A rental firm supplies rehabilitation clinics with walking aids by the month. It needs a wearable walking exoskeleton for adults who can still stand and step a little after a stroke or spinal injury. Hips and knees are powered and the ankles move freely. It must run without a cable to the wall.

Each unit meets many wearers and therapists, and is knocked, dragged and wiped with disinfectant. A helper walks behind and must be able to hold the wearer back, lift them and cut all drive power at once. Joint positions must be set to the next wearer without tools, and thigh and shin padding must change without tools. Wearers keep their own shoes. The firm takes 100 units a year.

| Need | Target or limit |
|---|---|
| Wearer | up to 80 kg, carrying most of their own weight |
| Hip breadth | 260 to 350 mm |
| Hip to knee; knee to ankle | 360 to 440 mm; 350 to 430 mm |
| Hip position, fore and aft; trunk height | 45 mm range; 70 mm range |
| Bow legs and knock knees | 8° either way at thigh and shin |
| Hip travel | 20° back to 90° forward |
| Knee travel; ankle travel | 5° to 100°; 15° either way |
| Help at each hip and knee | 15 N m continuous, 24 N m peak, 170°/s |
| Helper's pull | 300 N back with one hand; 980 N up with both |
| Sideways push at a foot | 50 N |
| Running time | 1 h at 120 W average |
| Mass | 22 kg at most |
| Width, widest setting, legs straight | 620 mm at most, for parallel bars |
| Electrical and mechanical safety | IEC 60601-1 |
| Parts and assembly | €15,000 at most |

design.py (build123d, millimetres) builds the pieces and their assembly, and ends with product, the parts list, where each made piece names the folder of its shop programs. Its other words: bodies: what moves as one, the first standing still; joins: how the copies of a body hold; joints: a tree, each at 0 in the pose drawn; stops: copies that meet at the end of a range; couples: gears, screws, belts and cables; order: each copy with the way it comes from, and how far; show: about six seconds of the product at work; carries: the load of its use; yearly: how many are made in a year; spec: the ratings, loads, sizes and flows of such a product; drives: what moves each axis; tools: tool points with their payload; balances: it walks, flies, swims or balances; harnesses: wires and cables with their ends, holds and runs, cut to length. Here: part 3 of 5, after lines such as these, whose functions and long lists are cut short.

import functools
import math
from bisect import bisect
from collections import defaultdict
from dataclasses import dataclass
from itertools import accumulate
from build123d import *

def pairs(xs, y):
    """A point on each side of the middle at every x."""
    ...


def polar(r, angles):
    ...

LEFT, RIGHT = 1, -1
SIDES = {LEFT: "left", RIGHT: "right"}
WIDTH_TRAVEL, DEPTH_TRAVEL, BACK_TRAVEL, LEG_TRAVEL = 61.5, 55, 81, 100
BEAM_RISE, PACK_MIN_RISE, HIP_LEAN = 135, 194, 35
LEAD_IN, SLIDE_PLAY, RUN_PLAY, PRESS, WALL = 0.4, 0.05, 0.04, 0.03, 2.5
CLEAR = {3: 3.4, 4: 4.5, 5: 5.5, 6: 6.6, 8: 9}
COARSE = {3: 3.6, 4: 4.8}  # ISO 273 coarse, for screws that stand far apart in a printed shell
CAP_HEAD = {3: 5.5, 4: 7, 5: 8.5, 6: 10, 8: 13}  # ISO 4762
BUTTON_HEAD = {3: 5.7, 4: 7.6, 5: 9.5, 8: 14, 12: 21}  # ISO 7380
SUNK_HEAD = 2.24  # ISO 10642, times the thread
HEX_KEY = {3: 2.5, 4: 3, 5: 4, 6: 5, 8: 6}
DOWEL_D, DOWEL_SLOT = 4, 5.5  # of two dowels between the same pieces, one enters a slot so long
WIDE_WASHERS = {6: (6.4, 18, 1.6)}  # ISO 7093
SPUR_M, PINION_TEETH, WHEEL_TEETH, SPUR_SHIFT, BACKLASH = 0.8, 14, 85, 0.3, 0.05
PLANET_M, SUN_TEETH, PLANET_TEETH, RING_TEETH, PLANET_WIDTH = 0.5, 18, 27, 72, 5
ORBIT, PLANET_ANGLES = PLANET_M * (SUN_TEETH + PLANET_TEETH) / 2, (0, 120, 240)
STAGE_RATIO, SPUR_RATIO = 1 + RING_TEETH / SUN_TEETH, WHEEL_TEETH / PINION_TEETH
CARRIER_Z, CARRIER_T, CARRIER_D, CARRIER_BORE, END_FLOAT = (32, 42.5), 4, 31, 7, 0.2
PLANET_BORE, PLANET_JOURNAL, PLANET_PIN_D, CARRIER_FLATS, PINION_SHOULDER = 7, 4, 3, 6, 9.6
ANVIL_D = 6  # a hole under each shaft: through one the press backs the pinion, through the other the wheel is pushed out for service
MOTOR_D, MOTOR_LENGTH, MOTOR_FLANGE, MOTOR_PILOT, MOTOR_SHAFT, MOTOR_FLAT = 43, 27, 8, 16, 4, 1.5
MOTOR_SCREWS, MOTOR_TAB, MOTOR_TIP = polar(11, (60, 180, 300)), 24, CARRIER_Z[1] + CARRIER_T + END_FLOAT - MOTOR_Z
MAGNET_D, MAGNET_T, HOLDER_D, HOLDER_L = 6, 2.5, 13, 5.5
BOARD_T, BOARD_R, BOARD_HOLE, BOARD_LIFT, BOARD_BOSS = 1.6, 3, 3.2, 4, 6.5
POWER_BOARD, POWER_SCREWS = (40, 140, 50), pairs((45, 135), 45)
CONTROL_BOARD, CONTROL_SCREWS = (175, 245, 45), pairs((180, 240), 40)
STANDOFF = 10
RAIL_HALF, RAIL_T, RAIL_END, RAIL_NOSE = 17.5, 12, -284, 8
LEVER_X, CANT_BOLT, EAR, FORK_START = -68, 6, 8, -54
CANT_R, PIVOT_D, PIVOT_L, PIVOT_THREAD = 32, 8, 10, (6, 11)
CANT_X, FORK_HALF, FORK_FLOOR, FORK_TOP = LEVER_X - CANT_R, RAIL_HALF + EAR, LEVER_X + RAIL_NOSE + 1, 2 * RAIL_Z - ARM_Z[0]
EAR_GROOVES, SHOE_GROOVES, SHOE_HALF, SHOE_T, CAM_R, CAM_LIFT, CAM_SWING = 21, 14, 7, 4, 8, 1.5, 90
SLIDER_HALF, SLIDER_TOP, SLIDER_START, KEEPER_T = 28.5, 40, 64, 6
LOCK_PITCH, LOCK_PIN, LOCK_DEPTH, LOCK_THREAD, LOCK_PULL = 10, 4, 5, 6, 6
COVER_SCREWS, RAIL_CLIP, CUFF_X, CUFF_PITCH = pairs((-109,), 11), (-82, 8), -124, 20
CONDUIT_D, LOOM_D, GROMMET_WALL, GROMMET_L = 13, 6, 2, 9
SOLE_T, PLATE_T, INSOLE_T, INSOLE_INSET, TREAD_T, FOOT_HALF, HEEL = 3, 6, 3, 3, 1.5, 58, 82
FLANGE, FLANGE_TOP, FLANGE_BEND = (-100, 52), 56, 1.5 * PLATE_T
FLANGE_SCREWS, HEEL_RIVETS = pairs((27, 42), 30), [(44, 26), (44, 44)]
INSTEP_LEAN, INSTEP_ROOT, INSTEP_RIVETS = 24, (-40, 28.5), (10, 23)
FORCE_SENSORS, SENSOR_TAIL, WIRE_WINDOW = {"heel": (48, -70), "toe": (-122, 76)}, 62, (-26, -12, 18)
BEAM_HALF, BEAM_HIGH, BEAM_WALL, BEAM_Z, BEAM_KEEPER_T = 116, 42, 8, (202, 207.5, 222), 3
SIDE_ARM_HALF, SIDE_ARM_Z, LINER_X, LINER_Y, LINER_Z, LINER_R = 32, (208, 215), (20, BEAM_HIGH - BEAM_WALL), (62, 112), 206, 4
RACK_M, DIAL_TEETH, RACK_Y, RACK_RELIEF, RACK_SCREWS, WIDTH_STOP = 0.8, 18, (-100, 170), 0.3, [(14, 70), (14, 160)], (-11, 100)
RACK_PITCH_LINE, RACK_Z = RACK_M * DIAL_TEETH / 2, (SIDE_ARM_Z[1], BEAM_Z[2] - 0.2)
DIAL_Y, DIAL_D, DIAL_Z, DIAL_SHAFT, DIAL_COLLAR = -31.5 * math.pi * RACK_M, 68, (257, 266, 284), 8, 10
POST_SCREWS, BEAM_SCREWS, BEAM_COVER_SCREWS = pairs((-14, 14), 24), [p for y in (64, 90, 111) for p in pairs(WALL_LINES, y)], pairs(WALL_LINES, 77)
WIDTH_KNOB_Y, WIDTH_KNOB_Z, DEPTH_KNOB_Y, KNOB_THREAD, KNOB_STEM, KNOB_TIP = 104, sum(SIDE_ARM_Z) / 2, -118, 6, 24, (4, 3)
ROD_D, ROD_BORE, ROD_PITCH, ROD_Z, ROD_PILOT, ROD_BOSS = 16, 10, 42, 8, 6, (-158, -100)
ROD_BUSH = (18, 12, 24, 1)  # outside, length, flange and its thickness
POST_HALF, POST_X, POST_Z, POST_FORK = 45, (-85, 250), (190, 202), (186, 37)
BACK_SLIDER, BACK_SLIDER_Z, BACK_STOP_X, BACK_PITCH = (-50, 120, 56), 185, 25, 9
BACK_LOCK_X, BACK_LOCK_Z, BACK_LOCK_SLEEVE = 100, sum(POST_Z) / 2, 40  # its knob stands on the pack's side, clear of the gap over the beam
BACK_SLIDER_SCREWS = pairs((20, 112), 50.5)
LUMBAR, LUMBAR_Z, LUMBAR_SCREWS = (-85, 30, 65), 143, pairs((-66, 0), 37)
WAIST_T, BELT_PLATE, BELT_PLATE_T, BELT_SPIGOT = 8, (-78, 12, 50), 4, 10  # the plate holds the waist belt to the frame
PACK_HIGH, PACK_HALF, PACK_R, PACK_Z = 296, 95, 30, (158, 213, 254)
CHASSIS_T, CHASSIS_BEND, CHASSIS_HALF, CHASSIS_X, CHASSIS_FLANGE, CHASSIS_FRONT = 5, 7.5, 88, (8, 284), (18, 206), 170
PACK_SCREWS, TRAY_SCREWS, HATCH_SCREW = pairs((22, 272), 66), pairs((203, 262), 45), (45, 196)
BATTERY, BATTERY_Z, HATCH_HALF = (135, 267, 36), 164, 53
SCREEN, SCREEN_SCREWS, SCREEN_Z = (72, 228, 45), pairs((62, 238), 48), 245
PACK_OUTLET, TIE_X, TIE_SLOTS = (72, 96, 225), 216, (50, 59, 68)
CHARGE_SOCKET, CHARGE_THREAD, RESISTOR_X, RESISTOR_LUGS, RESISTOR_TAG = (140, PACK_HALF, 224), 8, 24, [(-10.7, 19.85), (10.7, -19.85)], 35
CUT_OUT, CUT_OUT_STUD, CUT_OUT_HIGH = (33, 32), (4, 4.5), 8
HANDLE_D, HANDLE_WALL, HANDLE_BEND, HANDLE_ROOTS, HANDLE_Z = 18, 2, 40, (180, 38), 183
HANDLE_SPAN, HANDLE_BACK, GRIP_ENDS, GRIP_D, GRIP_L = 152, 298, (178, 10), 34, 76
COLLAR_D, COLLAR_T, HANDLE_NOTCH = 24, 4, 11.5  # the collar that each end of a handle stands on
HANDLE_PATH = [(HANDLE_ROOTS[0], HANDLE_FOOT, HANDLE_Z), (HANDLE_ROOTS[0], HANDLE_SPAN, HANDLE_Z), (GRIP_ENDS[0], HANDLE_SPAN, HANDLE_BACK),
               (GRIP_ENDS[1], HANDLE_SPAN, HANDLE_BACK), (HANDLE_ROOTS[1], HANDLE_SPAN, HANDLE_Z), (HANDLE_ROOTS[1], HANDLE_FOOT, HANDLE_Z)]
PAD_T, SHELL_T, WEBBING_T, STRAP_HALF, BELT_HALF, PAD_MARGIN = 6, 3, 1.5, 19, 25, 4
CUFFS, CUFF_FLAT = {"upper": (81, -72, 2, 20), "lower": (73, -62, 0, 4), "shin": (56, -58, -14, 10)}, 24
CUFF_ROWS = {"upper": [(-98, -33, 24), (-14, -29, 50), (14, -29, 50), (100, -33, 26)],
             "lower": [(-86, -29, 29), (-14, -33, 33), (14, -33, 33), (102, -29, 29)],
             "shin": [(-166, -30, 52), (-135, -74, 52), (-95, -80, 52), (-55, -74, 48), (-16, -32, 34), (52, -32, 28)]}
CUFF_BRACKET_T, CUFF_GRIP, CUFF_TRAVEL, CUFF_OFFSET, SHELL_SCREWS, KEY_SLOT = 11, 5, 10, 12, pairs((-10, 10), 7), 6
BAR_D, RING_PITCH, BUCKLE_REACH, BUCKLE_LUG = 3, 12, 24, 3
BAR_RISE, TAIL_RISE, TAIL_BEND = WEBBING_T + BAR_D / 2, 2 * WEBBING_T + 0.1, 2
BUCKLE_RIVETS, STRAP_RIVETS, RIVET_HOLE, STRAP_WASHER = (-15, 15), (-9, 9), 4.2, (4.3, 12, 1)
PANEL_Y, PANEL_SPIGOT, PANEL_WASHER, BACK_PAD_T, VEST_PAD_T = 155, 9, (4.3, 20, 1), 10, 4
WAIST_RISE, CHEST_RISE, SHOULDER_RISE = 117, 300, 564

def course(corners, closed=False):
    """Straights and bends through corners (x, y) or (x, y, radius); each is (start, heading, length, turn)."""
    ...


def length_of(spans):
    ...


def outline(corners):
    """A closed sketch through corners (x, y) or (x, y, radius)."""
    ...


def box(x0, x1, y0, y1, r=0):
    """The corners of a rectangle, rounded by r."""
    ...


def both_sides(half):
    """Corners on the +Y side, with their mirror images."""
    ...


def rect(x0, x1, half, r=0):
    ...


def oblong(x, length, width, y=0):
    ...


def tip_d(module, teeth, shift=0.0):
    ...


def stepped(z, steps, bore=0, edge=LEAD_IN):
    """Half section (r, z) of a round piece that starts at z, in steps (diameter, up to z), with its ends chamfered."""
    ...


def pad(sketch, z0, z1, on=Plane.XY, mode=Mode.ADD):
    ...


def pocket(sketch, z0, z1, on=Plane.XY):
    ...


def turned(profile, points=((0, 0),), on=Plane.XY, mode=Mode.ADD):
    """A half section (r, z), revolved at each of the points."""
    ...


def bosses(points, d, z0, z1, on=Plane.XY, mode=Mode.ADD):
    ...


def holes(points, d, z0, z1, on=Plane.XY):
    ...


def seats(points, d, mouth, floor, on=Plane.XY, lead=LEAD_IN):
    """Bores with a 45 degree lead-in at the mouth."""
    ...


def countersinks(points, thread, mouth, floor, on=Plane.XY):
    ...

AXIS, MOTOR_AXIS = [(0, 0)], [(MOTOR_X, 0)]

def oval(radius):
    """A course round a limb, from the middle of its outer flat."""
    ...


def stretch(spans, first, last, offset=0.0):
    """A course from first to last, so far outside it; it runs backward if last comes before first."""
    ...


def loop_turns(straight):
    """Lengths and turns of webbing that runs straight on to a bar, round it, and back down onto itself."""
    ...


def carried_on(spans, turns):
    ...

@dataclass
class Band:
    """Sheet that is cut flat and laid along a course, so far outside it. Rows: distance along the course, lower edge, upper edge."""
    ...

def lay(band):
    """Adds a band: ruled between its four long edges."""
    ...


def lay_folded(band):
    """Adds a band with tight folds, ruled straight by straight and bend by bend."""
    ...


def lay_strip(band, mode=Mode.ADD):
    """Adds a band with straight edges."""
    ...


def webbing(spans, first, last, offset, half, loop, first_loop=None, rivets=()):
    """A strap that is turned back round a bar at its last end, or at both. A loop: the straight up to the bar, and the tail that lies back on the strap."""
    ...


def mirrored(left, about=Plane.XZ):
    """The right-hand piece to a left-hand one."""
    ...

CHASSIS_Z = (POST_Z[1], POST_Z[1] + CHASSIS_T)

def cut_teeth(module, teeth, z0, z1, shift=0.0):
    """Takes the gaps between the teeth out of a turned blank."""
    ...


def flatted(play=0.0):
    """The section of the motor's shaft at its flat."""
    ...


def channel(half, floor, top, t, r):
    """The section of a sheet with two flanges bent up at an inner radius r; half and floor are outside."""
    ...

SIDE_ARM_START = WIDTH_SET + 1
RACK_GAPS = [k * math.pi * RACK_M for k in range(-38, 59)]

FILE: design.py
@functools.cache
def make_rack(toothed=True):
    """Screwed to its side arm; its free end is relieved to pass over the other."""
    front, back = RACK_Z
    gap = [(RACK_PITCH_LINE + deep * RACK_M, math.pi * RACK_M / 4 + BACKLASH - deep * RACK_M * math.tan(math.radians(20))) for deep in (-1.1, 1.25)]
    with BuildPart() as rack:
        pad(outline(box(RACK_PITCH_LINE - RACK_M, LINER_X[0] - 2 * SLIDE_PLAY, *RACK_Y, 2)), front, back)
        pocket(outline(box(0, BEAM_HIGH, RACK_Y[0], SIDE_ARM_START)), front, front + RACK_RELIEF)
        countersinks(RACK_SCREWS, 4, back, front)
        if toothed:
            with BuildSketch() as gaps:
                with Locations([(0, y) for y in RACK_GAPS]):
                    add(outline(both_sides(gap)))
            pocket(gaps.sketch, front, back)
    return rack.part


DIAL_TEETH_Z = (RACK_Z[0] + RACK_RELIEF, BEAM_Z[2] - SLIDE_PLAY)
DIAL_PINION_PROFILE = stepped(BEAM_Z[0], [(DIAL_SHAFT - RUN_PLAY, BEAM_Z[1] + SLIDE_PLAY), (DIAL_COLLAR, DIAL_TEETH_Z[0]), (tip_d(RACK_M, DIAL_TEETH), DIAL_TEETH_Z[1]),
                                          (DIAL_SHAFT - RUN_PLAY, DIAL_Z[2] - 10)])


@functools.cache
def make_dial_pinion():
    with BuildPart() as pinion:
        turned(DIAL_PINION_PROFILE)
        cut_teeth(RACK_M, DIAL_TEETH, *DIAL_TEETH_Z)
        holes([(0, DIAL_Z[0] + 5)], 3, -DIAL_SHAFT, DIAL_SHAFT, Plane.XZ)
    return pinion.part


@functools.cache
def make_back_post():
    half, front, back, lowest = POST_HALF - SLIDE_PLAY, POST_Z[0] + SLIDE_PLAY, POST_Z[1], PACK_MIN_RISE - BEAM_RISE
    with BuildPart() as post:
        pad(outline(both_sides([(POST_X[0], half, 8), (POST_X[1], half, 3), (POST_X[1], POST_FORK[1], 3), (*POST_FORK, 9)])), front, back)
        holes(POST_SCREWS, 6, front, back)
        holes(LUMBAR_SCREWS, 5, front, back)
        pocket(oblong(lowest + BACK_STOP_X + BACK_TRAVEL / 2, BACK_TRAVEL + DOWEL_D, 50), front, back)
        pocket(rect(POST_X[0] + 10, -24, 27, 8), front, back)
        pocket(rect(24, lowest + 12, 30, 8), front, back - 4)
        seats([(lowest + BACK_LOCK_X + k, BACK_LOCK_Z) for k in range(0, BACK_TRAVEL + 1, BACK_PITCH)], LOCK_PIN + 0.1, half, half - LOCK_DEPTH - 1, Plane.XZ)
    return post.part


# ================================================================ backpack frame
@functools.cache
def make_back_slider():
    low, high, half = BACK_SLIDER
    with BuildPart() as slider:
        pad(rect(low, high, half, 3), BACK_SLIDER_Z, POST_Z[1])
        pocket(rect(low - 1, high + 1, POST_HALF), POST_Z[0] - SLIDE_PLAY, POST_Z[1])
        for x0, x1 in ((low, BACK_STOP_X), (BACK_STOP_X, high)):
            pocket(rect(x0 + 14, x1 - 14, 34, 10), BACK_SLIDER_Z, POST_Z[1])
        holes(BACK_SLIDER_SCREWS, 5, BACK_SLIDER_Z, POST_Z[1])
        seats([(BACK_STOP_X, 0)], DOWEL_D, BACK_SLIDER_Z, POST_Z[0])
        holes([(BACK_LOCK_X, BACK_LOCK_Z)], LOCK_THREAD, 0, half, Plane.XZ)
    return slider.part


CHASSIS_BASE = CHASSIS_HALF - CHASSIS_BEND - 1.5 * CHASSIS_T
CHASSIS_PLAN = box(*CHASSIS_X, -CHASSIS_BASE - 2, CHASSIS_BASE + 2, 8)
CHASSIS_WINDOWS = [box(255, 279, -24, 24, 6), box(148, 245, -30, 30, 10), box(54, 126, -32, 32, 10),
                   *(box(TIE_X - 3, TIE_X + 3, s * y - 2.5, s * y + 2.5, 1) for y in TIE_SLOTS for s in SIDES)]
LOCK_WINDOW = (BACK_LOCK_X - 7, BACK_LOCK_X + 7, BACK_LOCK_Z - 7)  # across the right bend: x from, x to, z from
RESISTOR_SCREWS = [(RESISTOR_X + x, y) for x, y in RESISTOR_LUGS]
CHASSIS_HOLES = [(BACK_SLIDER_SCREWS, CLEAR[5]), (PACK_SCREWS, COARSE[4]), (POWER_SCREWS + CONTROL_SCREWS, 4.2)]


@functools.cache
def make_chassis():
    """Carries boards, battery, shells and handles, and shuts the back slider"""
    with BuildPart() as chassis:
        pad(channel(CHASSIS_HALF, CHASSIS_Z[1], CHASSIS_FRONT, CHASSIS_T, CHASSIS_BEND), *CHASSIS_FLANGE, Plane.YZ)
        pad(outline(CHASSIS_PLAN), *CHASSIS_Z)
        for window in CHASSIS_WINDOWS:
            pocket(outline(window), *CHASSIS_Z)
        for points, d in CHASSIS_HOLES:
            holes(points, d, *CHASSIS_Z)
        holes([(x, HANDLE_Z) for x in HANDLE_ROOTS], CLEAR[8], -CHASSIS_HALF, CHASSIS_HALF, Plane.XZ)
        holes(TRAY_SCREWS, CLEAR[3], *CHASSIS_Z)
        holes(RESISTOR_SCREWS, 3, *CHASSIS_Z)
        holes([CUT_OUT], CUT_OUT_STUD[0], *CHASSIS_Z)
        pocket(outline(box(*LOCK_WINDOW[:2], -PACK_HALF, -CHASSIS_BASE)), LOCK_WINDOW[2], PACK_Z[1])
    return chassis.part


@functools.cache
def make_handle_left():
    with BuildPart() as handle:
        with BuildLine() as path:
            FilletPolyline(HANDLE_PATH, radius=HANDLE_BEND)
        with BuildSketch(Plane(HANDLE_PATH[0], z_dir=(0, 1, 0))):
            Circle(HANDLE_D / 2)
            Circle(HANDLE_D / 2 - HANDLE_WALL, mode=Mode.SUBTRACT)
        sweep(path=path.wire())
    return handle.part


@functools.cache
def make_handle_right():
    return mirrored(make_handle_left())


PLUG_D, PLUG_L, PLUG_RELIEF = HANDLE_D - 2 * HANDLE_WALL - 0.1, 28, (8.5, 12)
HANDLE_PLUG_PROFILE = stepped(0, [(COLLAR_D, COLLAR_T), (PLUG_D, PLUG_L)], 8)


@functools.cache
def make_handle_plug():
    """The tube stands on its collar, with a fillet weld all round; its M8 thread starts clear of the seam"""
    with BuildPart() as plug:
        turned(HANDLE_PLUG_PROFILE)
        holes(AXIS, PLUG_RELIEF[0], 0, PLUG_RELIEF[1])
    return plug.part

# ================================================================ cuffs, foot wraps and harness
def run_up(radius, offset, seat, reach=BUCKLE_REACH):
    """A bar lies so far ahead of a seat, which is so far outside the course. Gives how far from the seat a strap leaves the bend, and its straight to the bar."""
    high, low = radius + seat + BAR_RISE, radius + offset + BAR_RISE
    straight = math.sqrt(high ** 2 + reach ** 2 - low ** 2)
    return radius * (math.atan(reach / high) + math.atan(straight / low)), straight


def widened(rows, by):
    """A band's rows with a margin all round."""
    return [(s + by * ((k == len(rows) - 1) - (k == 0)), low - by, high + by) for k, (s, low, high) in enumerate(rows)]


@functools.cache
def cuff_bands(kind):
    """Pad, shell and strap of a cuff, and where along the shell the strap's and the buckle's rivets sit."""
    radius, buckle_angle, level, _ = CUFFS[kind]
    spans, outside = oval(radius), PAD_T + SHELL_T
    *rows, (buckle,) = [(math.copysign(CUFF_FLAT / 2, a) + radius * math.radians(a), *edges) for a, *edges in [*CUFF_ROWS[kind], (buckle_angle,)]]
    anchor, (before, straight) = rows[-1][0] - 12, run_up(radius, outside, outside)
    # A hexagon key reaches the bracket's screws through a slot in pad and shell
    ends = [s * (CUFF_PITCH / 2 + CUFF_TRAVEL) - CUFF_OFFSET for s in (-1, 1)]
    slot, slot_ends = [(*ends, level, KEY_SLOT)], [(s, level, KEY_SLOT + 1) for s in ends]
    rivets = [(anchor, v) for v in STRAP_RIVETS]
    fixings = [*((y, level + x, CLEAR[4]) for x, y in SHELL_SCREWS), *((s, v, RIVET_HOLE) for s, v in rivets + [(buckle, v) for v in BUCKLE_RIVETS])]
    return (Band(spans, 0, PAD_T, widened(rows, PAD_MARGIN), 20, slot_ends, slot), Band(spans, PAD_T, SHELL_T, rows, 16, slot_ends + fixings, slot),
            webbing(spans, anchor - 18, length_of(spans) + buckle - before, outside, STRAP_HALF, (straight, 70), rivets=rivets), anchor, buckle)


def mirrored_rows(rows, middle):
    return [*rows, *((2 * middle - s, low, high) for s, low, high in reversed(rows))]


def sheet_piece(band):
    with BuildPart() as piece:
        if band.corner or len(band.rows) > 2:
            lay(band)
        else:
            lay_strip(band)
        for s, v, d in band.holes:
            with Locations(band.plane(s, v, 0.5).location):
                Cylinder(d / 2, band.thickness + 2, rotation=(0, 0, 45), mode=Mode.SUBTRACT)
        for first, last, v, width in band.slots:
            lay_strip(Band(band.spans, band.offset - 1, band.thickness + 2, [(s, v - width / 2, v + width / 2) for s in (first, last)]), Mode.SUBTRACT)
    return piece.part


def cuff_shell(kind):
    return sheet_piece(cuff_bands(kind)[1])


@functools.cache
def make_upper_cuff_shell_left():
    return cuff_shell("upper")


@functools.cache
def make_upper_cuff_shell_right():
    return mirrored(make_upper_cuff_shell_left(), Plane.YZ)


@functools.cache
def make_lower_cuff_shell():
    return cuff_shell("lower")


@functools.cache
def make_shin_cuff_shell_left():
    return cuff_shell("shin")


@functools.cache
def make_shin_cuff_shell_right():
    return mirrored(make_shin_cuff_shell_left(), Plane.YZ)


@functools.cache
def make_upper_cuff_pad_left():
    return sheet_piece(cuff_bands("upper")[0])


@functools.cache
def make_upper_cuff_pad_right():
    return mirrored(make_upper_cuff_pad_left(), Plane.YZ)


@functools.cache
def make_lower_cuff_pad():
    return sheet_piece(cuff_bands("lower")[0])


@functools.cache
def make_shin_cuff_pad_left():
    return sheet_piece(cuff_bands("shin")[0])


@functools.cache
def make_shin_cuff_pad_right():
    return mirrored(make_shin_cuff_pad_left(), Plane.YZ)


def cuff_strap(kind):
    return sheet_piece(cuff_bands(kind)[2])


@functools.cache
def make_upper_cuff_strap():
    return cuff_strap("upper")


@functools.cache
def make_lower_cuff_strap():
    return cuff_strap("lower")


@functools.cache
def make_shin_cuff_strap():
    return cuff_strap("shin")


@functools.cache
def make_pull_tab():
    with BuildPart() as tab:
        pad(rect(0, 28, 8, 1), 0, WEBBING_T)
    return tab.part


HEEL_CUP_T, HEEL_PAD_T, INSTEP_PAD_T = 3, 5, 4
HEEL_CUP_RIM = SOLE_T + PLATE_T + FLANGE_BEND + 1  # just above the foot plate's bends
HEEL_HALF, INSTEP_HALF = FOOT_HALF - HEEL_CUP_T - HEEL_PAD_T, FOOT_HALF - WEBBING_T - INSTEP_PAD_T
HEEL_COURSE = course([(HEEL_HALF, 0), (HEEL_HALF, HEEL - 7, 26), (-HEEL_HALF, HEEL - 7, 26), (-HEEL_HALF, 0)])
HEEL_CUP = Band(HEEL_COURSE, HEEL_PAD_T, HEEL_CUP_T, mirrored_rows([(4, HEEL_CUP_RIM, 62), (50, HEEL_CUP_RIM, 80), (90, HEEL_CUP_RIM, 72)], length_of(HEEL_COURSE) / 2), 8)
HEEL_PAD = Band(HEEL_COURSE, 0, HEEL_PAD_T, mirrored_rows([(0, 12, 92), (50, 12, 98), (95, 12, 112)], length_of(HEEL_COURSE) / 2), 10)
INSTEP_HIGH, INSTEP_R = 106, 48
INSTEP_COURSE = course([(INSTEP_HALF, 0), (INSTEP_HALF, INSTEP_HIGH, INSTEP_R), (-INSTEP_HALF, INSTEP_HIGH, INSTEP_R), (-INSTEP_HALF, 0)])
INSTEP_LENGTH = length_of(INSTEP_COURSE)
# From the foot's inner side: a loop holds the ring, the strap runs from there to the buckle, and that is riveted to an anchor. Two flaps meet under the strap.
INSTEP_SIDE, LOOP_LEAD = INSTEP_HIGH - INSTEP_R, 5
FOOT_RING_AT, FOOT_BUCKLE_AT, RING_REACH = INSTEP_SIDE + LOOP_LEAD, INSTEP_LENGTH - INSTEP_SIDE, RING_PITCH / 2 + LOOP_LEAD
RING_RUN_UP, FOOT_RUN_UP = run_up(INSTEP_R, INSTEP_PAD_T, INSTEP_PAD_T, RING_REACH), run_up(INSTEP_R, INSTEP_PAD_T, INSTEP_PAD_T + WEBBING_T)
INSTEP_PAD = Band(INSTEP_COURSE, 0, INSTEP_PAD_T, [(31, -44, 44), (70, -53, 53), (INSTEP_LENGTH / 2 - 0.5, -52, 52)], 8,
                  [(INSTEP_SIDE, v, STRAP_WASHER[1] + 1) for v in BUCKLE_RIVETS])  # the buckle's washers lie sunk in these holes
RING_LOOP = webbing(INSTEP_COURSE, 0, FOOT_RING_AT - RING_REACH, INSTEP_PAD_T, BELT_HALF, (LOOP_LEAD, 10), rivets=[(s, 0) for s in INSTEP_RIVETS])
FOOT_STRAP = webbing(INSTEP_COURSE, INSTEP_SIDE + RING_RUN_UP[0], FOOT_BUCKLE_AT - FOOT_RUN_UP[0], INSTEP_PAD_T, BELT_HALF, (FOOT_RUN_UP[1], 18), (RING_RUN_UP[1], 70))
BUCKLE_ANCHOR = Band(INSTEP_COURSE, INSTEP_PAD_T, WEBBING_T, [(s, -BELT_HALF, BELT_HALF) for s in (FOOT_BUCKLE_AT - 12, INSTEP_LENGTH)],
                     holes=[*((INSTEP_LENGTH - s, 0, RIVET_HOLE) for s in INSTEP_RIVETS), *((FOOT_BUCKLE_AT, v, RIVET_HOLE) for v in BUCKLE_RIVETS)])


@functools.cache
def make_heel_cup():
    with BuildPart() as cup:
        lay(HEEL_CUP)
        holes(HEEL_RIVETS, RIVET_HOLE, -FOOT_HALF - 1, FOOT_HALF + 1, Plane.YZ)
        # The stirrup's screws come out through these
        holes([(y, z) for z, y in FLANGE_SCREWS], 12, -FOOT_HALF - 1, FOOT_HALF + 1, Plane.YZ)
    return cup.part


@functools.cache
def make_heel_pad():
    return sheet_piece(HEEL_PAD)


@functools.cache
def make_instep_pad():
    return sheet_piece(INSTEP_PAD)


@functools.cache
def make_foot_strap():
    return sheet_piece(FOOT_STRAP)


@functools.cache
def make_ring_loop():
    return sheet_piece(RING_LOOP)


@functools.cache
def make_buckle_anchor():
    return sheet_piece(BUCKLE_ANCHOR)


def girth(front, half, back, front_r, back_r):
    """A course round the trunk, from the middle of the front."""
    return course([(0, front), (half, front, front_r), (half, back, back_r), (-half, back, back_r), (-half, front, front_r), (0, front)])


LUG_T, LUG_HOLE, RATCHET_AT, RATCHET_RIVETS, RATCHET_LUG, FACING_T = 2, 6.2, (146, -146), pairs((0,), 11), 36, WAIST_T - PAD_T
WAIST = girth(-118, 164, LUMBAR_Z - WAIST_T, 120, 95)
WAIST_BACK = length_of(WAIST) / 2
WAIST_ROWS, RATCHET_HOLES = [(78, -16, 16), (120, -38, 32), (260, -40, 34), (380, -66, 50)], [(s % (2 * WAIST_BACK), v) for s in RATCHET_AT for _, v in RATCHET_RIVETS]
SPIGOT_HOLES = [(WAIST_BACK + y, x + BEAM_RISE - WAIST_RISE, BELT_SPIGOT + 0.5) for x, y in LUMBAR_SCREWS]
# The padded belt shows as a rim round its facing of coated belting, which carries the pull from the ratchets to the frame's spigots.
# Each ratchet is riveted twice to the facing, on wide washers that lie sunk in the padding
WAIST_BELT = Band(WAIST, 0, PAD_T, mirrored_rows(WAIST_ROWS, WAIST_BACK), 14, [*((s, v, WIDE_WASHERS[6][1] + 0.5) for s, v in RATCHET_HOLES), *SPIGOT_HOLES])
BELT_FACING = Band(WAIST, PAD_T, FACING_T, widened(WAIST_BELT.rows, -PAD_MARGIN), 10, [*((s, v, LUG_HOLE) for s, v in RATCHET_HOLES), *SPIGOT_HOLES])
BELT_PLATE_Z = (LUMBAR_Z - WAIST_T - BELT_PLATE_T, LUMBAR_Z - WAIST_T)
LADDER_STRAP = Band(WAIST, WAIST_T, WEBBING_T, [(-120, -11, 11), (120, -11, 11)])
CHEST = girth(-112, 154, PANEL_Y - VEST_PAD_T - WEBBING_T, 110, 60)
# Each half of the chest belt runs from the back panel through a ring of the buckle, and is laid back on itself
CHEST_END, CHEST_RING_AT = length_of(CHEST) / 2 - 62, 30
CHEST_BELT = webbing(CHEST, -CHEST_END, -CHEST_RING_AT - RING_REACH, VEST_PAD_T, BELT_HALF, (LOOP_LEAD, 130))
CHEST_FRONT_PAD = Band(CHEST, 0, VEST_PAD_T, [(-64, -38, 38), (64, -38, 38)], 10)
CHEST_SIDE_PAD = Band(CHEST, 0, VEST_PAD_T, [(96, -38, 38), (290, -38, 38)], 10)
# Over the shoulder and back under the arm; the edges count from the wearer's middle
SHOULDER_BACK, ARMPIT, ARMPIT_R, SKIN_T = PANEL_Y - VEST_PAD_T, 350, 80, 1
SHOULDER = course([(SHOULDER_BACK, 440), (SHOULDER_BACK, SHOULDER_RISE, 90), (-56, SHOULDER_RISE, 110), (-56, ARMPIT, ARMPIT_R),
                   (SHOULDER_BACK - WEBBING_T, ARMPIT, 15), (SHOULDER_BACK - WEBBING_T, 405)])
SHOULDER_PAD = Band(SHOULDER, 0, VEST_PAD_T - SKIN_T, [(0, 42, 100), (55, 45, 103), (195, 84, 143), (310, 95, 156), (370, 112, 158), (430, 134, 162)], 12)
# A facing leaves the pad's bound edge showing, and carries a strip for the sternum strap and a loop for the ladder lock
SHOULDER_FACING = Band(SHOULDER, SHOULDER_PAD.thickness, SKIN_T, widened(SHOULDER_PAD.rows, -PAD_MARGIN), 8)
STERNUM_STRIP = Band(SHOULDER, VEST_PAD_T, WEBBING_T, [(190, 103, 123), (310, 115, 135), (346, 120, 140)])
# The lock lies so far along and across; before it are its bars for the loop and the webbing, and behind it the nose that pinches the tail
LADDER_AT, LADDER_ACROSS, LADDER_BARS, LADDER_NOSE, NARROW_HALF = 420, 145, (20, 8), 5, 10
LADDER_RUN_UP = run_up(ARMPIT_R, VEST_PAD_T, VEST_PAD_T, LADDER_BARS[0])
LADDER_LOOP = webbing(SHOULDER, 350, LADDER_AT - LADDER_RUN_UP[0], VEST_PAD_T, NARROW_HALF, (LADDER_RUN_UP[1], 32))
TAIL_LENGTH, TAIL_DRIFT, TAIL_SAG, TAIL_HEM = 135, 60, 20, 16
TAIL_LEAN, TAIL_SLANT = math.radians(20), 40  # it leans out over the chest belt


def shoulder_webbing():
    """One length: from the back panel under the arm, round the ladder lock's middle bar, and out under its nose as the tail, whose hem can't run back."""
    whole, slope = length_of(SHOULDER), math.asin(SHOULDER_PAD.plane(LADDER_AT).x_dir.X)
    standing = stretch(SHOULDER, whole, LADDER_AT, VEST_PAD_T)
    loop, hem = ([(length, -turn) for length, turn in loop_turns(straight)] for straight in (LADDER_BARS[1], LOOP_LEAD))
    run = carried_on(standing, [*loop, (LADDER_NOSE + 1, 0), (TAIL_SAG * (slope + TAIL_LEAN), -slope - TAIL_LEAN), (TAIL_SLANT, 0),
                                (TAIL_SAG * TAIL_LEAN, TAIL_LEAN), (TAIL_LENGTH, 0), *hem, (TAIL_HEM, 0)])
    end = length_of(run)
    lock = end - length_of(standing)
    middles = [(0, LADDER_ACROSS + TAIL_DRIFT), (50, LADDER_ACROSS + TAIL_DRIFT), (lock - 36, LADDER_ACROSS), (lock + 10, LADDER_ACROSS), (lock + 95, 152), (end - 60, 106), (end, 100)]
    return Band(stretch(run, end, 0), 0, WEBBING_T, [(s, v - NARROW_HALF, v + NARROW_HALF) for s, v in middles])


SHOULDER_WEBBING = shoulder_webbing()
STERNUM_AT, STERNUM_HALF, STERNUM_BAR = 306, 134, 21
STERNUM_STRAP = webbing(course([(-STERNUM_HALF, 0), (0, 0)]), 0, STERNUM_HALF - STERNUM_BAR - LOOP_LEAD, 0, 10, (LOOP_LEAD, 40))


@functools.cache
def make_waist_belt():
    return sheet_piece(WAIST_BELT)


@functools.cache
def make_belt_facing():
    return sheet_piece(BELT_FACING)


@functools.cache
def make_belt_plate():
    """Lies inside the waist belt, and is screwed through it and the lumbar support to the back post"""
    low, high, half = BELT_PLATE
    with BuildPart() as plate:
        pad(rect(low, high, half, 10), *BELT_PLATE_Z)
        pocket(rect(low + 10, high - 10, half - 23, 8), *BELT_PLATE_Z)
        countersinks(LUMBAR_SCREWS, 5, *BELT_PLATE_Z)
    return plate.part


@functools.cache
def make_lumbar_pad():
    """Covers the belt plate"""
    low, high, half = BELT_PLATE
    with BuildPart() as cushion:
        pad(rect(low - PAD_MARGIN, high + PAD_MARGIN, half + PAD_MARGIN, 14), BELT_PLATE_Z[0] - PAD_T, BELT_PLATE_Z[0])
    return cushion.part


@functools.cache
def make_chest_belt():
    return sheet_piece(CHEST_BELT)


@functools.cache
def make_chest_front_pad():
    return sheet_piece(CHEST_FRONT_PAD)


@functools.cache
def make_chest_side_pad():
    return sheet_piece(CHEST_SIDE_PAD)


@functools.cache
def make_shoulder_pad_left():
    return sheet_piece(SHOULDER_PAD)


@functools.cache
def make_shoulder_pad_right():
    return mirrored(make_shoulder_pad_left(), Plane.XY)


@functools.cache
def make_shoulder_webbing_left():
    with BuildPart() as strap:
        lay_folded(SHOULDER_WEBBING)
    return strap.part


@functools.cache
def make_shoulder_webbing_right():
    return mirrored(make_shoulder_webbing_left(), Plane.XY)


@functools.cache
def make_sternum_strap():
    return sheet_piece(STERNUM_STRAP)


@functools.cache
def make_ladder_loop():
    return sheet_piece(LADDER_LOOP)


@functools.cache
def make_shoulder_facing_left():
    return sheet_piece(SHOULDER_FACING)


@functools.cache
def make_shoulder_facing_right():
    return mirrored(make_shoulder_facing_left(), Plane.XY)


@functools.cache
def make_sternum_strip_left():
    return sheet_piece(STERNUM_STRIP)


@functools.cache
def make_sternum_strip_right():
    return mirrored(make_sternum_strip_left(), Plane.XY)


@functools.cache
def make_back_panel():
    """The shoulder straps and the chest belt of the vest are sewn to it."""
    with BuildPart() as panel:
        pad(outline(both_sides([(4, 80, 20), (36, 120, 20), (190, 120, 40), (PACK_HIGH - 6, 96, 25)])), PANEL_Y, PACK_Z[0])
        holes(PACK_SCREWS, PANEL_SPIGOT + 0.5, PANEL_Y, PACK_Z[0])
    return panel.part


@functools.cache
def make_back_pad():
    with BuildPart() as cushion:
        pad(outline(both_sides([(10, 56, 15), (100, 56, 15), (120, 84, 15), (180, 84, 15), (198, 38, 10), (PACK_HIGH - 12, 38, 15)])), PANEL_Y - BACK_PAD_T, PANEL_Y)
    return cushion.part


# ================================================================ bought parts
def hexagon(across_flats):
    with BuildSketch() as sketch:
        RegularPolygon(across_flats / 2, 6, major_radius=False)
    return sketch.sketch


def shank(d, length):
    return [(0, -length), (0.38 * d, -length), (d / 2, 0.12 * d - length)]


@functools.cache
def make_cap_screw(d, length):
    r = CAP_HEAD[d] / 2
    with BuildPart() as screw:
        turned([*shank(d, length), (d / 2, 0), (r, 0), (r, 0.9 * d), (0.9 * r, d), (0, d)])
        pocket(hexagon(HEX_KEY[d]), 0.45 * d, d)
    return screw.part


@functools.cache
def make_button_screw(d, length):
    r, high = BUTTON_HEAD[d] / 2, 0.55 * d
    with BuildPart() as screw:
        turned([*shank(d, length), (d / 2, 0), (r, 0), (r, 0.15 * high), (0.8 * r, 0.7 * high, 0.5 * d), (0.45 * r, high), (0, high)])
        pocket(hexagon(0.62 * d), 0.4 * high, high)
    return screw.part


@functools.cache
def make_sunk_screw(d, length):
    r = SUNK_HEAD * d / 2
    with BuildPart() as screw:
        turned([*shank(d, length), (d / 2, d / 2 - r), (r, 0), (0, 0)])
        pocket(hexagon(0.62 * d), -0.44 * d, 0)
    return screw.part


@functools.cache
def make_dowel(d, length):
    with BuildPart() as pin:
        turned(stepped(0, [(d, length)], edge=d / 10))
    return pin.part


@functools.cache
def make_washer(size):
    bore, outside, thickness = size
    with BuildPart() as washer:
        turned(box(bore / 2, outside / 2, 0, thickness))
    return washer.part


@functools.cache
def make_pivot_screw():
    """ISO 7379; z = 0 is the shoulder's seat."""
    (thread, length), r = PIVOT_THREAD, (PIVOT_D - RUN_PLAY) / 2
    with BuildPart() as screw:
        turned([*shank(thread, length), (thread / 2, 0), (r, 0), (r, PIVOT_L), (6.5, PIVOT_L), (6.5, PIVOT_L + 5), (6, PIVOT_L + 5.5), (0, PIVOT_L + 5.5)])
        pocket(hexagon(4), PIVOT_L + 2, PIVOT_L + 5.5)
    return screw.part


@functools.cache
def make_planet_bush():
    with BuildPart() as bush:
        turned(stepped(0, [(PLANET_BORE + PRESS, PLANET_WIDTH)], PLANET_JOURNAL, 0.2))
    return bush.part


@functools.cache
def make_rod_bush():
    """z = 0 is the face of its flange."""
    outside, length, flange, thickness = ROD_BUSH
    with BuildPart() as bush:
        turned(stepped(-length, [(outside + PRESS, -thickness), (flange, 0)], ROD_D + 0.02, 0.3))
    return bush.part


@functools.cache
def make_blanking_plug():
    with BuildPart() as plug:
        turned(stepped(-2.5, [(ANVIL_D + 0.3, 0), (ANVIL_D + 3, 0.8)], edge=0.3))
    return plug.part


@functools.cache
def make_insert(d, length):
    with BuildPart() as insert:
        turned(box(d / 2, d / 2 + 0.5, -length, 0))
    return insert.part


@functools.cache
def make_rivet(d, grip):
    r, high = 0.875 * d, 0.6 * d
    with BuildPart() as rivet:
        turned([(0, high), (0.7 * r, high, high), (r, 0), (d / 2, 0), (d / 2, -grip), (r, -grip), (0.7 * r, -grip - high, high), (0, -grip - high)])
    return rivet.part


@functools.cache
def make_gib_screw():
    with BuildPart() as screw:
        turned([*shank(LOCK_THREAD, 12), (LOCK_THREAD / 2, 0), (0, 0)])
        pocket(hexagon(3), -3.9, 0)
    return screw.part


@functools.cache
def make_lock_nut():
    with BuildPart() as nut:
        pad(hexagon(10), 0, 5.2)
        turned([(0, 5.2), (4.7, 5.2), (4, 7), (0, 7)])
        holes(AXIS, CANT_BOLT, 0, 7)
    return nut.part


@functools.cache
def make_standoff():
    with BuildPart() as standoff:
        turned(box(1.5, 2.1, 0, STANDOFF))
    return standoff.part


@functools.cache
def make_inner_ring(bearing):
    with BuildPart() as ring:
        turned(box(bearing[0] / 2, bearing[1] / 2, 0, bearing[3]))
    return ring.part


@functools.cache
def make_outer_ring(bearing):
    _, inner, outside, width = bearing
    with BuildPart() as ring:
        turned(box(inner / 2 + 0.25, outside / 2, 0, width))
        chamfer(ring.edges().filter_by(GeomType.CIRCLE).group_by(SortBy.RADIUS)[-1], 0.3)
    return ring.part


@functools.cache
def make_magnet():
    with BuildPart() as magnet:
        turned(stepped(0, [(MAGNET_D, MAGNET_T)], edge=0.2))
    return magnet.part


@functools.cache
def make_motor_stator():
    """Flange, bearings, winding and the sensor board with its tab; z = 0 is the mounting face."""
    with BuildPart() as stator:
        turned(stepped(-1.3, [(MOTOR_PILOT - RUN_PLAY, 0), (MOTOR_D, MOTOR_FLANGE), (MOTOR_D - 8, MOTOR_LENGTH - 3)], MOTOR_SHAFT + 0.1, 0.3))
        pad(rect(0, MOTOR_TAB, 12, 2), 4, MOTOR_FLANGE - 1)
        holes(AXIS, MOTOR_SHAFT + 0.1, 0, MOTOR_FLANGE)
        holes(MOTOR_SCREWS, 3, 0, 6)
    return stator.part


@functools.cache
def make_motor_rotor():
    r, shaft = MOTOR_D / 2, (MOTOR_SHAFT - RUN_PLAY) / 2
    with BuildPart() as rotor:
        turned([(0, -3), (shaft, -3), (shaft, MOTOR_LENGTH - 2.9), (r - 3.5, MOTOR_LENGTH - 2.9), (r - 3.5, MOTOR_FLANGE + 1),
                (r, MOTOR_FLANGE + 1), (r, MOTOR_LENGTH, 1.5), (0, MOTOR_LENGTH)])
        bosses(AXIS, 7, -2.2, -1.4)
        pad(flatted(RUN_PLAY), MOTOR_TIP, -3)
    return rotor.part


@functools.cache
def make_thermal_pad():
    with BuildPart() as gap_filler:
        pad(rect(-10, 10, 10, 1), 0, BOARD_LIFT)
    return gap_filler.part


PLUNGER_REACH = SLIDER_HALF - RAIL_HALF


@functools.cache
def make_plunger_body(sleeve=7):
    with BuildPart() as body:
        pad(hexagon(8), 0, 7)
        bosses(AXIS, 7.5, 0, sleeve)
        bosses(AXIS, LOCK_THREAD, 1 - PLUNGER_REACH, 0)
        holes(AXIS, LOCK_PIN + 0.1, -PLUNGER_REACH, sleeve)
    return body.part


@functools.cache
def make_plunger_pin(sleeve=7):
    with BuildPart() as pin:
        turned([*shank(LOCK_PIN, PLUNGER_REACH + LOCK_DEPTH), (LOCK_PIN / 2, sleeve), (4, sleeve), (4, sleeve + 4), (6, sleeve + 6), (6, sleeve + 10, 2), (0, sleeve + 10)])
    return pin.part


LEVER_BOLT, CAM_PIN, CAM_PIN_D = 2 * FORK_HALF + 15, CAM_R + CAM_LIFT, 7


@functools.cache
def make_cant_bolt():
    """The cam lever's bolt and cross pin; z = 0 is the shoe's back."""
    with BuildPart() as bolt:
        turned([*shank(CANT_BOLT, LEVER_BOLT), (CANT_BOLT / 2, CAM_PIN), (0, CAM_PIN)])
        bosses([(0, CAM_PIN)], CAM_PIN_D - RUN_PLAY, -SHOE_HALF, SHOE_HALF, Plane.XZ)
    return bolt.part


@functools.cache
def make_cant_lever():
    with BuildPart() as lever:
        bosses([(0, CAM_R)], 2 * CAM_R, -SHOE_HALF, SHOE_HALF, Plane.XZ)
        pad(outline([(7, CAM_R), (7, 19, 7), (-10, 28, 10), (-20, 42, 7), (-36, 31, 7), (-24, 19, 10), (-7, 15, 4), (-7, CAM_R)]), -6, 6, Plane.XZ)
        pocket(rect(-CAM_R - 1, CAM_R + 1, CANT_BOLT / 2 + 0.1), -1, CAM_PIN + CANT_BOLT / 2 + 0.05)
        holes([(0, CAM_PIN)], CAM_PIN_D, -SHOE_HALF, SHOE_HALF, Plane.XZ)
        holes([(-23, 30)], 5, -6, 6, Plane.XZ)
    return lever.part


@functools.cache
def make_clamp_knob(tip=KNOB_TIP):
    """z = 0 is its tip."""
    with BuildPart() as knob:
        turned([(0, 0), (tip[0] / 2, 0), (tip[0] / 2, tip[1] - 0.7), (KNOB_THREAD / 2, tip[1]), (KNOB_THREAD / 2, KNOB_STEM - 6),
                (6, KNOB_STEM - 6), (6, KNOB_STEM), (12, KNOB_STEM, 2), (12, KNOB_STEM + 9, 3), (0, KNOB_STEM + 9)])
        holes(polar(14, range(0, 360, 60)), 8, KNOB_STEM - 1, KNOB_STEM + 10)
    return knob.part


@functools.cache
def make_grip():
    bore = HANDLE_D - 0.6
    with BuildPart() as grip:
        turned([(bore / 2, 0), (GRIP_D / 2, 0, 3), (GRIP_D / 2, GRIP_L, 3), (bore / 2, GRIP_L)])
    return grip.part


@functools.cache
def make_grommet(bundle):
    r, lip = bundle / 2 + GROMMET_WALL, -GROMMET_L - 2
    with BuildPart() as grommet:
        turned([(bundle / 2, lip), (r - 0.5, lip), (r + 0.8, -GROMMET_L), (r, -GROMMET_L), (r, 0), (r + 2, 0), (r + 2, 3, 2), (bundle / 2, 3)])
    return grommet.part


CONDUIT_CLIP, CABLE_CLIP = (CONDUIT_D, 4, 14), (3.6, 3, 8)  # bundle, screw, distance between them


@functools.cache
def make_clip(size):
    """P-clip; the bundle runs along Y."""
    bundle, screw, reach = size
    with BuildPart() as clip:
        pad(rect(-screw - 1, reach, screw + 1, 1), 0, 2)
        bosses([(reach, bundle / 2 + 1)], bundle + 2, -screw - 1, screw + 1, Plane.XZ)
        holes([(reach, bundle / 2 + 1)], bundle, -screw - 1, screw + 1, Plane.XZ)
        holes(AXIS, CLEAR[screw], 0, 2)
    return clip.part


BATTERY_SOCKET, SCREEN_SOCKET = (BATTERY[1] - 14, 0, 178), (112, 30, SCREEN_Z - 3.5)


@functools.cache
def make_battery():
    with BuildPart() as battery:
        pad(rect(*BATTERY), BATTERY_Z, CHASSIS_Z[0])
        fillet(battery.edges().filter_by(Axis.X), 4)
        pocket(rect(BATTERY_SOCKET[0], PACK_HIGH, 20), BATTERY_Z + 4, CHASSIS_Z[0])
    return battery.part


@functools.cache
def make_screen():
    low, high, half = SCREEN
    with BuildPart() as screen:
        pad(rect(low - 15, high + 15, half + 8, 3), SCREEN_Z, SCREEN_Z + BOARD_T)
        pad(rect(low - 4, high + 4, half + 4), SCREEN_Z + BOARD_T, PACK_Z[2] - WALL - 0.2)
        pad(rect(low + 0.4, high - 0.4, half - 0.4, 2), SCREEN_Z + BOARD_T, PACK_Z[2] - 0.5)
        pad(outline(box(SCREEN_SOCKET[0] - 7, SCREEN_SOCKET[0], SCREEN_SOCKET[1] - 7, SCREEN_SOCKET[1] + 7)), SCREEN_Z - 7, SCREEN_Z)
        # It is ordered with wide fixing holes
        holes(SCREEN_SCREWS, COARSE[3], SCREEN_Z, SCREEN_Z + BOARD_T)
    return screen.part


SWITCH_DEPTH = 30


@functools.cache
def make_stop_button():
    with BuildPart() as button:
        turned([(0, -SWITCH_DEPTH), (7.5, -SWITCH_DEPTH), (7.5, -12), (8, -12), (8, 0), (10, 0), (10, 3), (6, 3), (6, 6), (14, 6), (14, 14, 5), (0, 14)])
    return button.part


@functools.cache
def make_power_switch():
    with BuildPart() as switch:
        turned([(0, -SWITCH_DEPTH), (7.5, -SWITCH_DEPTH), (7.5, -12), (8, -12), (8, 0), (9.5, 0), (9, 1.5), (6, 1.5), (6, 2.5), (0, 2.5)])
    return switch.part


@functools.cache
def make_panel_nut(thread=16, across=19, thickness=3):
    with BuildPart() as nut:
        pad(hexagon(across), 0, thickness)
        holes(AXIS, thread, 0, thickness)
    return nut.part


SOCKET_DEPTH = 13


@functools.cache
def make_charge_socket():
    with BuildPart() as jack:
        turned([(0, -SOCKET_DEPTH), (3.25, -SOCKET_DEPTH), (3.25, -8), (CHARGE_THREAD / 2, -8), (CHARGE_THREAD / 2, 0), (5, 0), (5, 2), (2.8, 2), (2.8, -9), (1, -9), (1, 1), (0, 1)])
    return jack.part


@functools.cache
def make_brake_resistor():
    """Aluminium-housed, along Y, with a lug at two corners."""
    with BuildPart() as resistor:
        pad(outline([(-7.5, 0), (7.5, 0), (7.5, 15, 3), (-7.5, 15, 3)]), -25, 25, Plane.XZ)
        for x, y in RESISTOR_LUGS:
            pad(outline(box(*sorted((0, math.copysign(14, x))), y - 4.5, y + 4.5, 1)), 0, 2)
        holes(RESISTOR_LUGS, BOARD_HOLE, 0, 2)
        bosses([(0, 8)], 3, -RESISTOR_TAG, RESISTOR_TAG, Plane.XZ)
    return resistor.part


@functools.cache
def make_cut_out():
    with BuildPart() as cut_out:
        pad(hexagon(10), 0, CUT_OUT_HIGH)
        turned([*shank(*CUT_OUT_STUD), (CUT_OUT_STUD[0] / 2, 0), (0, 0)])
    return cut_out.part


@functools.cache
def make_force_sensor():
    with BuildPart() as sensor:
        bosses(AXIS, 25, 0, 0.5)
        pad(rect(0, SENSOR_TAIL, 3.5), 0, 0.3)
        pad(rect(SENSOR_TAIL - 6, SENSOR_TAIL, 3.5), 0, 2.5)
    return sensor.part


def strap_eye(root, bar, half):
    """A frame from a buckle's body out to the bar that the webbing turns round."""
    way = math.copysign(1, bar - root)
    pad(rect(*sorted((root, bar + 3 * way)), half + 4, 2), WEBBING_T, WEBBING_T + BAR_D)
    pocket(rect(bar - 5, bar + 5, half + 0.5), 0, 2 * BAR_RISE)
    bosses([(bar, BAR_RISE)], BAR_D - 0.1, -half - 1, half + 1, Plane.XZ)


def blade(x0, x1, half, play=0.0, mode=Mode.ADD):
    """What one half of a buckle pushes into the other."""
    pad(rect(x0 - play, x1 + play, half + play), WEBBING_T - play, WEBBING_T + BAR_D + play, mode=mode)


@functools.cache
def make_slide_buckle():
    """The fixed half, with its rivets on Y; a pull on the latch lets the tongue go."""
    with BuildPart() as buckle:
        pad(rect(-12, 14, 19.5, 6), 0, BUCKLE_LUG)
        pad(rect(-12, 14, 11, 2), 0, 7)
        pad(rect(-4, 8, 10, 2), 7, 8.5)
        blade(-13, 4, 8, 0.1, Mode.SUBTRACT)
        holes([(0, y) for y in BUCKLE_RIVETS], RIVET_HOLE, 0, BUCKLE_LUG)
    return buckle.part


@functools.cache
def make_buckle_tongue(half):
    with BuildPart() as tongue:
        strap_eye(-12, -BUCKLE_REACH, half)
        blade(-13, 4, 8)
    return tongue.part


@functools.cache
def make_strap_ring():
    with BuildPart() as ring:
        with BuildSketch(Plane.XZ):
            with Locations((RING_PITCH / 2, 0)):
                Circle(BAR_D / 2)
        sweep(path=rect(-RING_PITCH / 2, RING_PITCH / 2, BELT_HALF + BAR_D, BAR_D).wire())
    return ring.part


@functools.cache
def make_chest_buckle(tongue=False):
    """One half, on +X; a ring snaps into its end from below."""
    bar = CHEST_RING_AT - RING_PITCH / 2
    with BuildPart() as buckle:
        pad(outline(both_sides([(0, 29), (bar - 3, 29, 4)])), 0, 6)
        pad(rect(0, bar + 4, BELT_HALF - 1, 1), 0, 6)
        for y in range(-22, 23, 11):
            pad(outline([(0, y - 4), (13, y - 4, 4), (13, y + 4, 4), (0, y + 4)]), 6, 8)
        holes([(bar, BAR_RISE)], BAR_D + 0.1, -BELT_HALF, BELT_HALF, Plane.XZ)
        pocket(rect(bar - 1.1, bar + 1.1, BELT_HALF), 0, BAR_RISE)
        if tongue:
            blade(-14, 1, 18)
        else:
            blade(-1, 14, 18, 0.1, Mode.SUBTRACT)
    return buckle.part


@functools.cache
def make_sternum_buckle():
    with BuildPart() as buckle:
        pad(rect(-14, 12, 12, 3), 0, 7)
        fillet(buckle.edges().group_by(Axis.Z)[-1], 2)
        holes([(0, 14), (0, -14)], 12, 0, 7)
        strap_eye(-12, -STERNUM_BAR, 10)
        blade(-6, 13, 6, 0.1, Mode.SUBTRACT)
    return buckle.part


@functools.cache
def make_sternum_tongue():
    with BuildPart() as tongue:
        strap_eye(12, STERNUM_BAR, 10)
        blade(-6, 13, 6)
    return tongue.part


@functools.cache
def make_strap_adjuster():
    with BuildPart() as adjuster:
        pad(rect(-11, 11, 13, 3), 0, 3.5)
        for x in (-5, 5):
            pocket(outline(box(x - 2.5, x + 2.5, -10.5, 10.5, 1)), 0, 3.5)
    return adjuster.part


@functools.cache
def make_ladder_lock():
    """The pull on the webbing presses its own tail up against the nose; a thumb under the nose lets it out."""
    half, high = NARROW_HALF + 0.5, TAIL_RISE + BAR_D
    with BuildPart() as lock:
        for s in SIDES:
            pad(outline(box(-LADDER_BARS[0] - BAR_D, LADDER_NOSE, 0, high, 2)), *sorted((s * half, s * (half + BAR_D))), Plane.XZ)
        bosses([(-x, BAR_RISE) for x in LADDER_BARS], BAR_D - 0.1, -half - 1, half + 1, Plane.XZ)
        pad(outline(box(0, LADDER_NOSE + 1, TAIL_RISE, high, 0.5)), -half - 1, half + 1, Plane.XZ)
    return lock.part


@functools.cache
def make_ratchet():
    """Origin between its rivets; the body lies on the ladder strap, nearer the front."""
    body = Plane(BELT_FACING.plane(RATCHET_AT[0]).location.inverse() * LADDER_STRAP.plane(RATCHET_AT[0] - RATCHET_LUG).location)
    across = Plane(body.location * Plane.XZ.location)
    with BuildPart() as ratchet:
        pad(outline([(-26, 0), (26, 0), (30, 13, 3), (2, 17, 8), (-26, 9, 3)]), -14, 14, across)
        pocket(rect(-20, -4, 10, 2), 6, 20, body)
        pocket(rect(6, 24, 9, 3), 11, 20, body)
        bosses([(0, 9)], 6, -15, 15, across)
        pad(rect(-20, 10, 19, 5), 0, LUG_T)
        pad(rect(-20, -13, 12, 1), 0, 8)
        holes(RATCHET_RIVETS, LUG_HOLE, 0, LUG_T)
    return ratchet.part


@functools.cache
def make_ladder_strap():
    with BuildPart() as strap:
        lay(LADDER_STRAP)
        with Locations([LADDER_STRAP.plane(s * side).location for s in range(12, 84, 5) for side in SIDES]):
            Box(2, 18, 1.6)
        bosses(AXIS, 9, -0.5, 1.2, LADDER_STRAP.plane(0))
    return strap.part


# ================================================================ where each copy goes, on which body, and in what order
PLACES, BODIES = defaultdict(list), defaultdict(list, pelvis=[])
JOINS, JOINTS, STOPS, COUPLES, DRIVES = [], [], [], [], []
UP, DOWN, FORE, AFT, OUT, IN = (1, 0, 0), (-1, 0, 0), (0, 1, 0), (0, -1, 0), (0, 0, 1), (0, 0, -1)

@dataclass
class Frame:
    """A body's frame; on the right side Y counts the other way, so that both legs read alike."""

    place: Location
    body: str
    side: int = LEFT

    def own(self, v):
        return Vector(v[0], v[1] * self.side, v[2])

    def at(self, point=(0, 0, 0), z=OUT, x=None, turn=0, body=None):
        plane = Plane(self.own(point), self.own(x or (OUT if z[0] else UP)), self.own(z))
        return Frame(self.place * plane.location * Rot(Z=turn * self.side), body or self.body, self.side)

    def on(self, place):
        return Frame(self.place * (place.location if isinstance(place, Plane) else place), self.body)

    def point(self, point=(0, 0, 0)):
        return [round(v, 4) for v in (self.place * Pos(self.own(point))).position]

    def way(self, way=OUT):
        return [round(v, 7) for v in (self.place * Pos(self.own(way))).position - self.place.position]


class Stage:
    """A sub-assembly: its steps in their order."""

    def __init__(self, name):
        self.name, self.steps = name, []

    def step(self, copies, frame, way, travel):
        how = {"along" if "-" in way else "in_place": way} if isinstance(way, str) else {"from": frame.way(way), "travel": travel}
        self.steps.append({"put": copies, **(how if self.steps else {})})

    def put(self, piece, frame, way=OUT, travel=60, **joins):
        name = copy_of(piece, frame, **joins)
        self.step([name], frame, way, travel)
        return name

    def each(self, piece, frame, points, z, way=OUT, travel=40, **joins):
        """Like parts at several points, heads facing the way they come from."""
        names = [copy_of(piece, frame.at((x, y, z), way), **joins) for x, y in points]
        self.step(names, frame, way, travel)
        return names

    def join(self, stage, frame, way=OUT, travel=80):
        self.steps.append({"group": stage.name, "steps": stage.steps})
        self.step(["@" + stage.name], frame, way, travel)

    def cover(self, piece, frame, points, z, way=OUT, insert="Insert M3"):
        """A printed piece with its inserts set."""
        name = self.put(piece, frame)
        self.each(insert, frame, points, z, tuple(-v for v in way), 20, press=name)
        return name


def copy_of(piece, frame, **joins):
    PLACES[piece].append(frame.place)
    name = f"{piece}-{len(PLACES[piece])}"
    BODIES[frame.body].append(name)
    JOINS.extend([name, other, how] for how, others in joins.items() for other in ([others] if isinstance(others, str) else others))
    return name


def coming(piece):
    """The name that the next copy of a piece will have."""
    return f"{piece}-{len(PLACES[piece]) + 1}"


def joint(name, kind, on, frame, axis=OUT, span=None, now=0, stops=None, **more):
    """The frame's body moves on another; span counts from the joint's own zero, now is where it stands."""
    ends = {"range": [v - now for v in span]} if span else {}
    sense = frame.side if kind == "hinge" else 1
    JOINTS.append({"name": name, "type": kind, "on": on.body, "moves": frame.body, "at": frame.point(), "axis": [sense * v for v in frame.way(axis)], **ends, **more})
    STOPS.extend({"joint": name, "at": at, "between": pair} for at, pair in zip(ends.get("range", ()), stops or ()))


def bearing(stage, size, fixed, moving, way, seat, shaft):
    stage.step([copy_of(f"Bearing {size} outer ring", fixed, press=seat), copy_of(f"Bearing {size} inner ring", fixed.at(body=moving.body), press=shaft)], fixed, way, 40)


def planet_stage(name, carrier_frame, turn, sun):
    """A carrier with its planets, which have rolled so far round the ring."""
    stage, spin = Stage(name + " set"), -RING_TEETH / PLANET_TEETH
    carrier = stage.put("Carrier", carrier_frame)
    frames = [carrier_frame.at((*polar(ORBIT, [a])[0], CARRIER_T + END_FLOAT), turn=a + spin * turn, body=f"{name} planet {k}") for k, a in enumerate(PLANET_ANGLES, 1)]
    planets = [copy_of("Planet", frame) for frame in frames]
    stage.step(planets, carrier_frame, OUT, 20)
    stage.step([copy_of("Planet bush", frame, press=planet) for frame, planet in zip(frames, planets)], carrier_frame, OUT, 20)
    stage.each("Planet pin", carrier_frame, polar(ORBIT, PLANET_ANGLES), 0, press=carrier)
    for frame, planet in zip(frames, planets):
        joint(frame.body, "hinge", carrier_frame, frame)
        COUPLES.append({"follows": frame.body, "drive": carrier_frame.body, "ratio": spin, "between": [planet, coming("Ring gear")], "planet": True})
    COUPLES.append({"follows": sun[0].body, "drive": carrier_frame.body, "ratio": STAGE_RATIO, "between": [sun[1], planets[0]], "planet": True})
    return stage, carrier
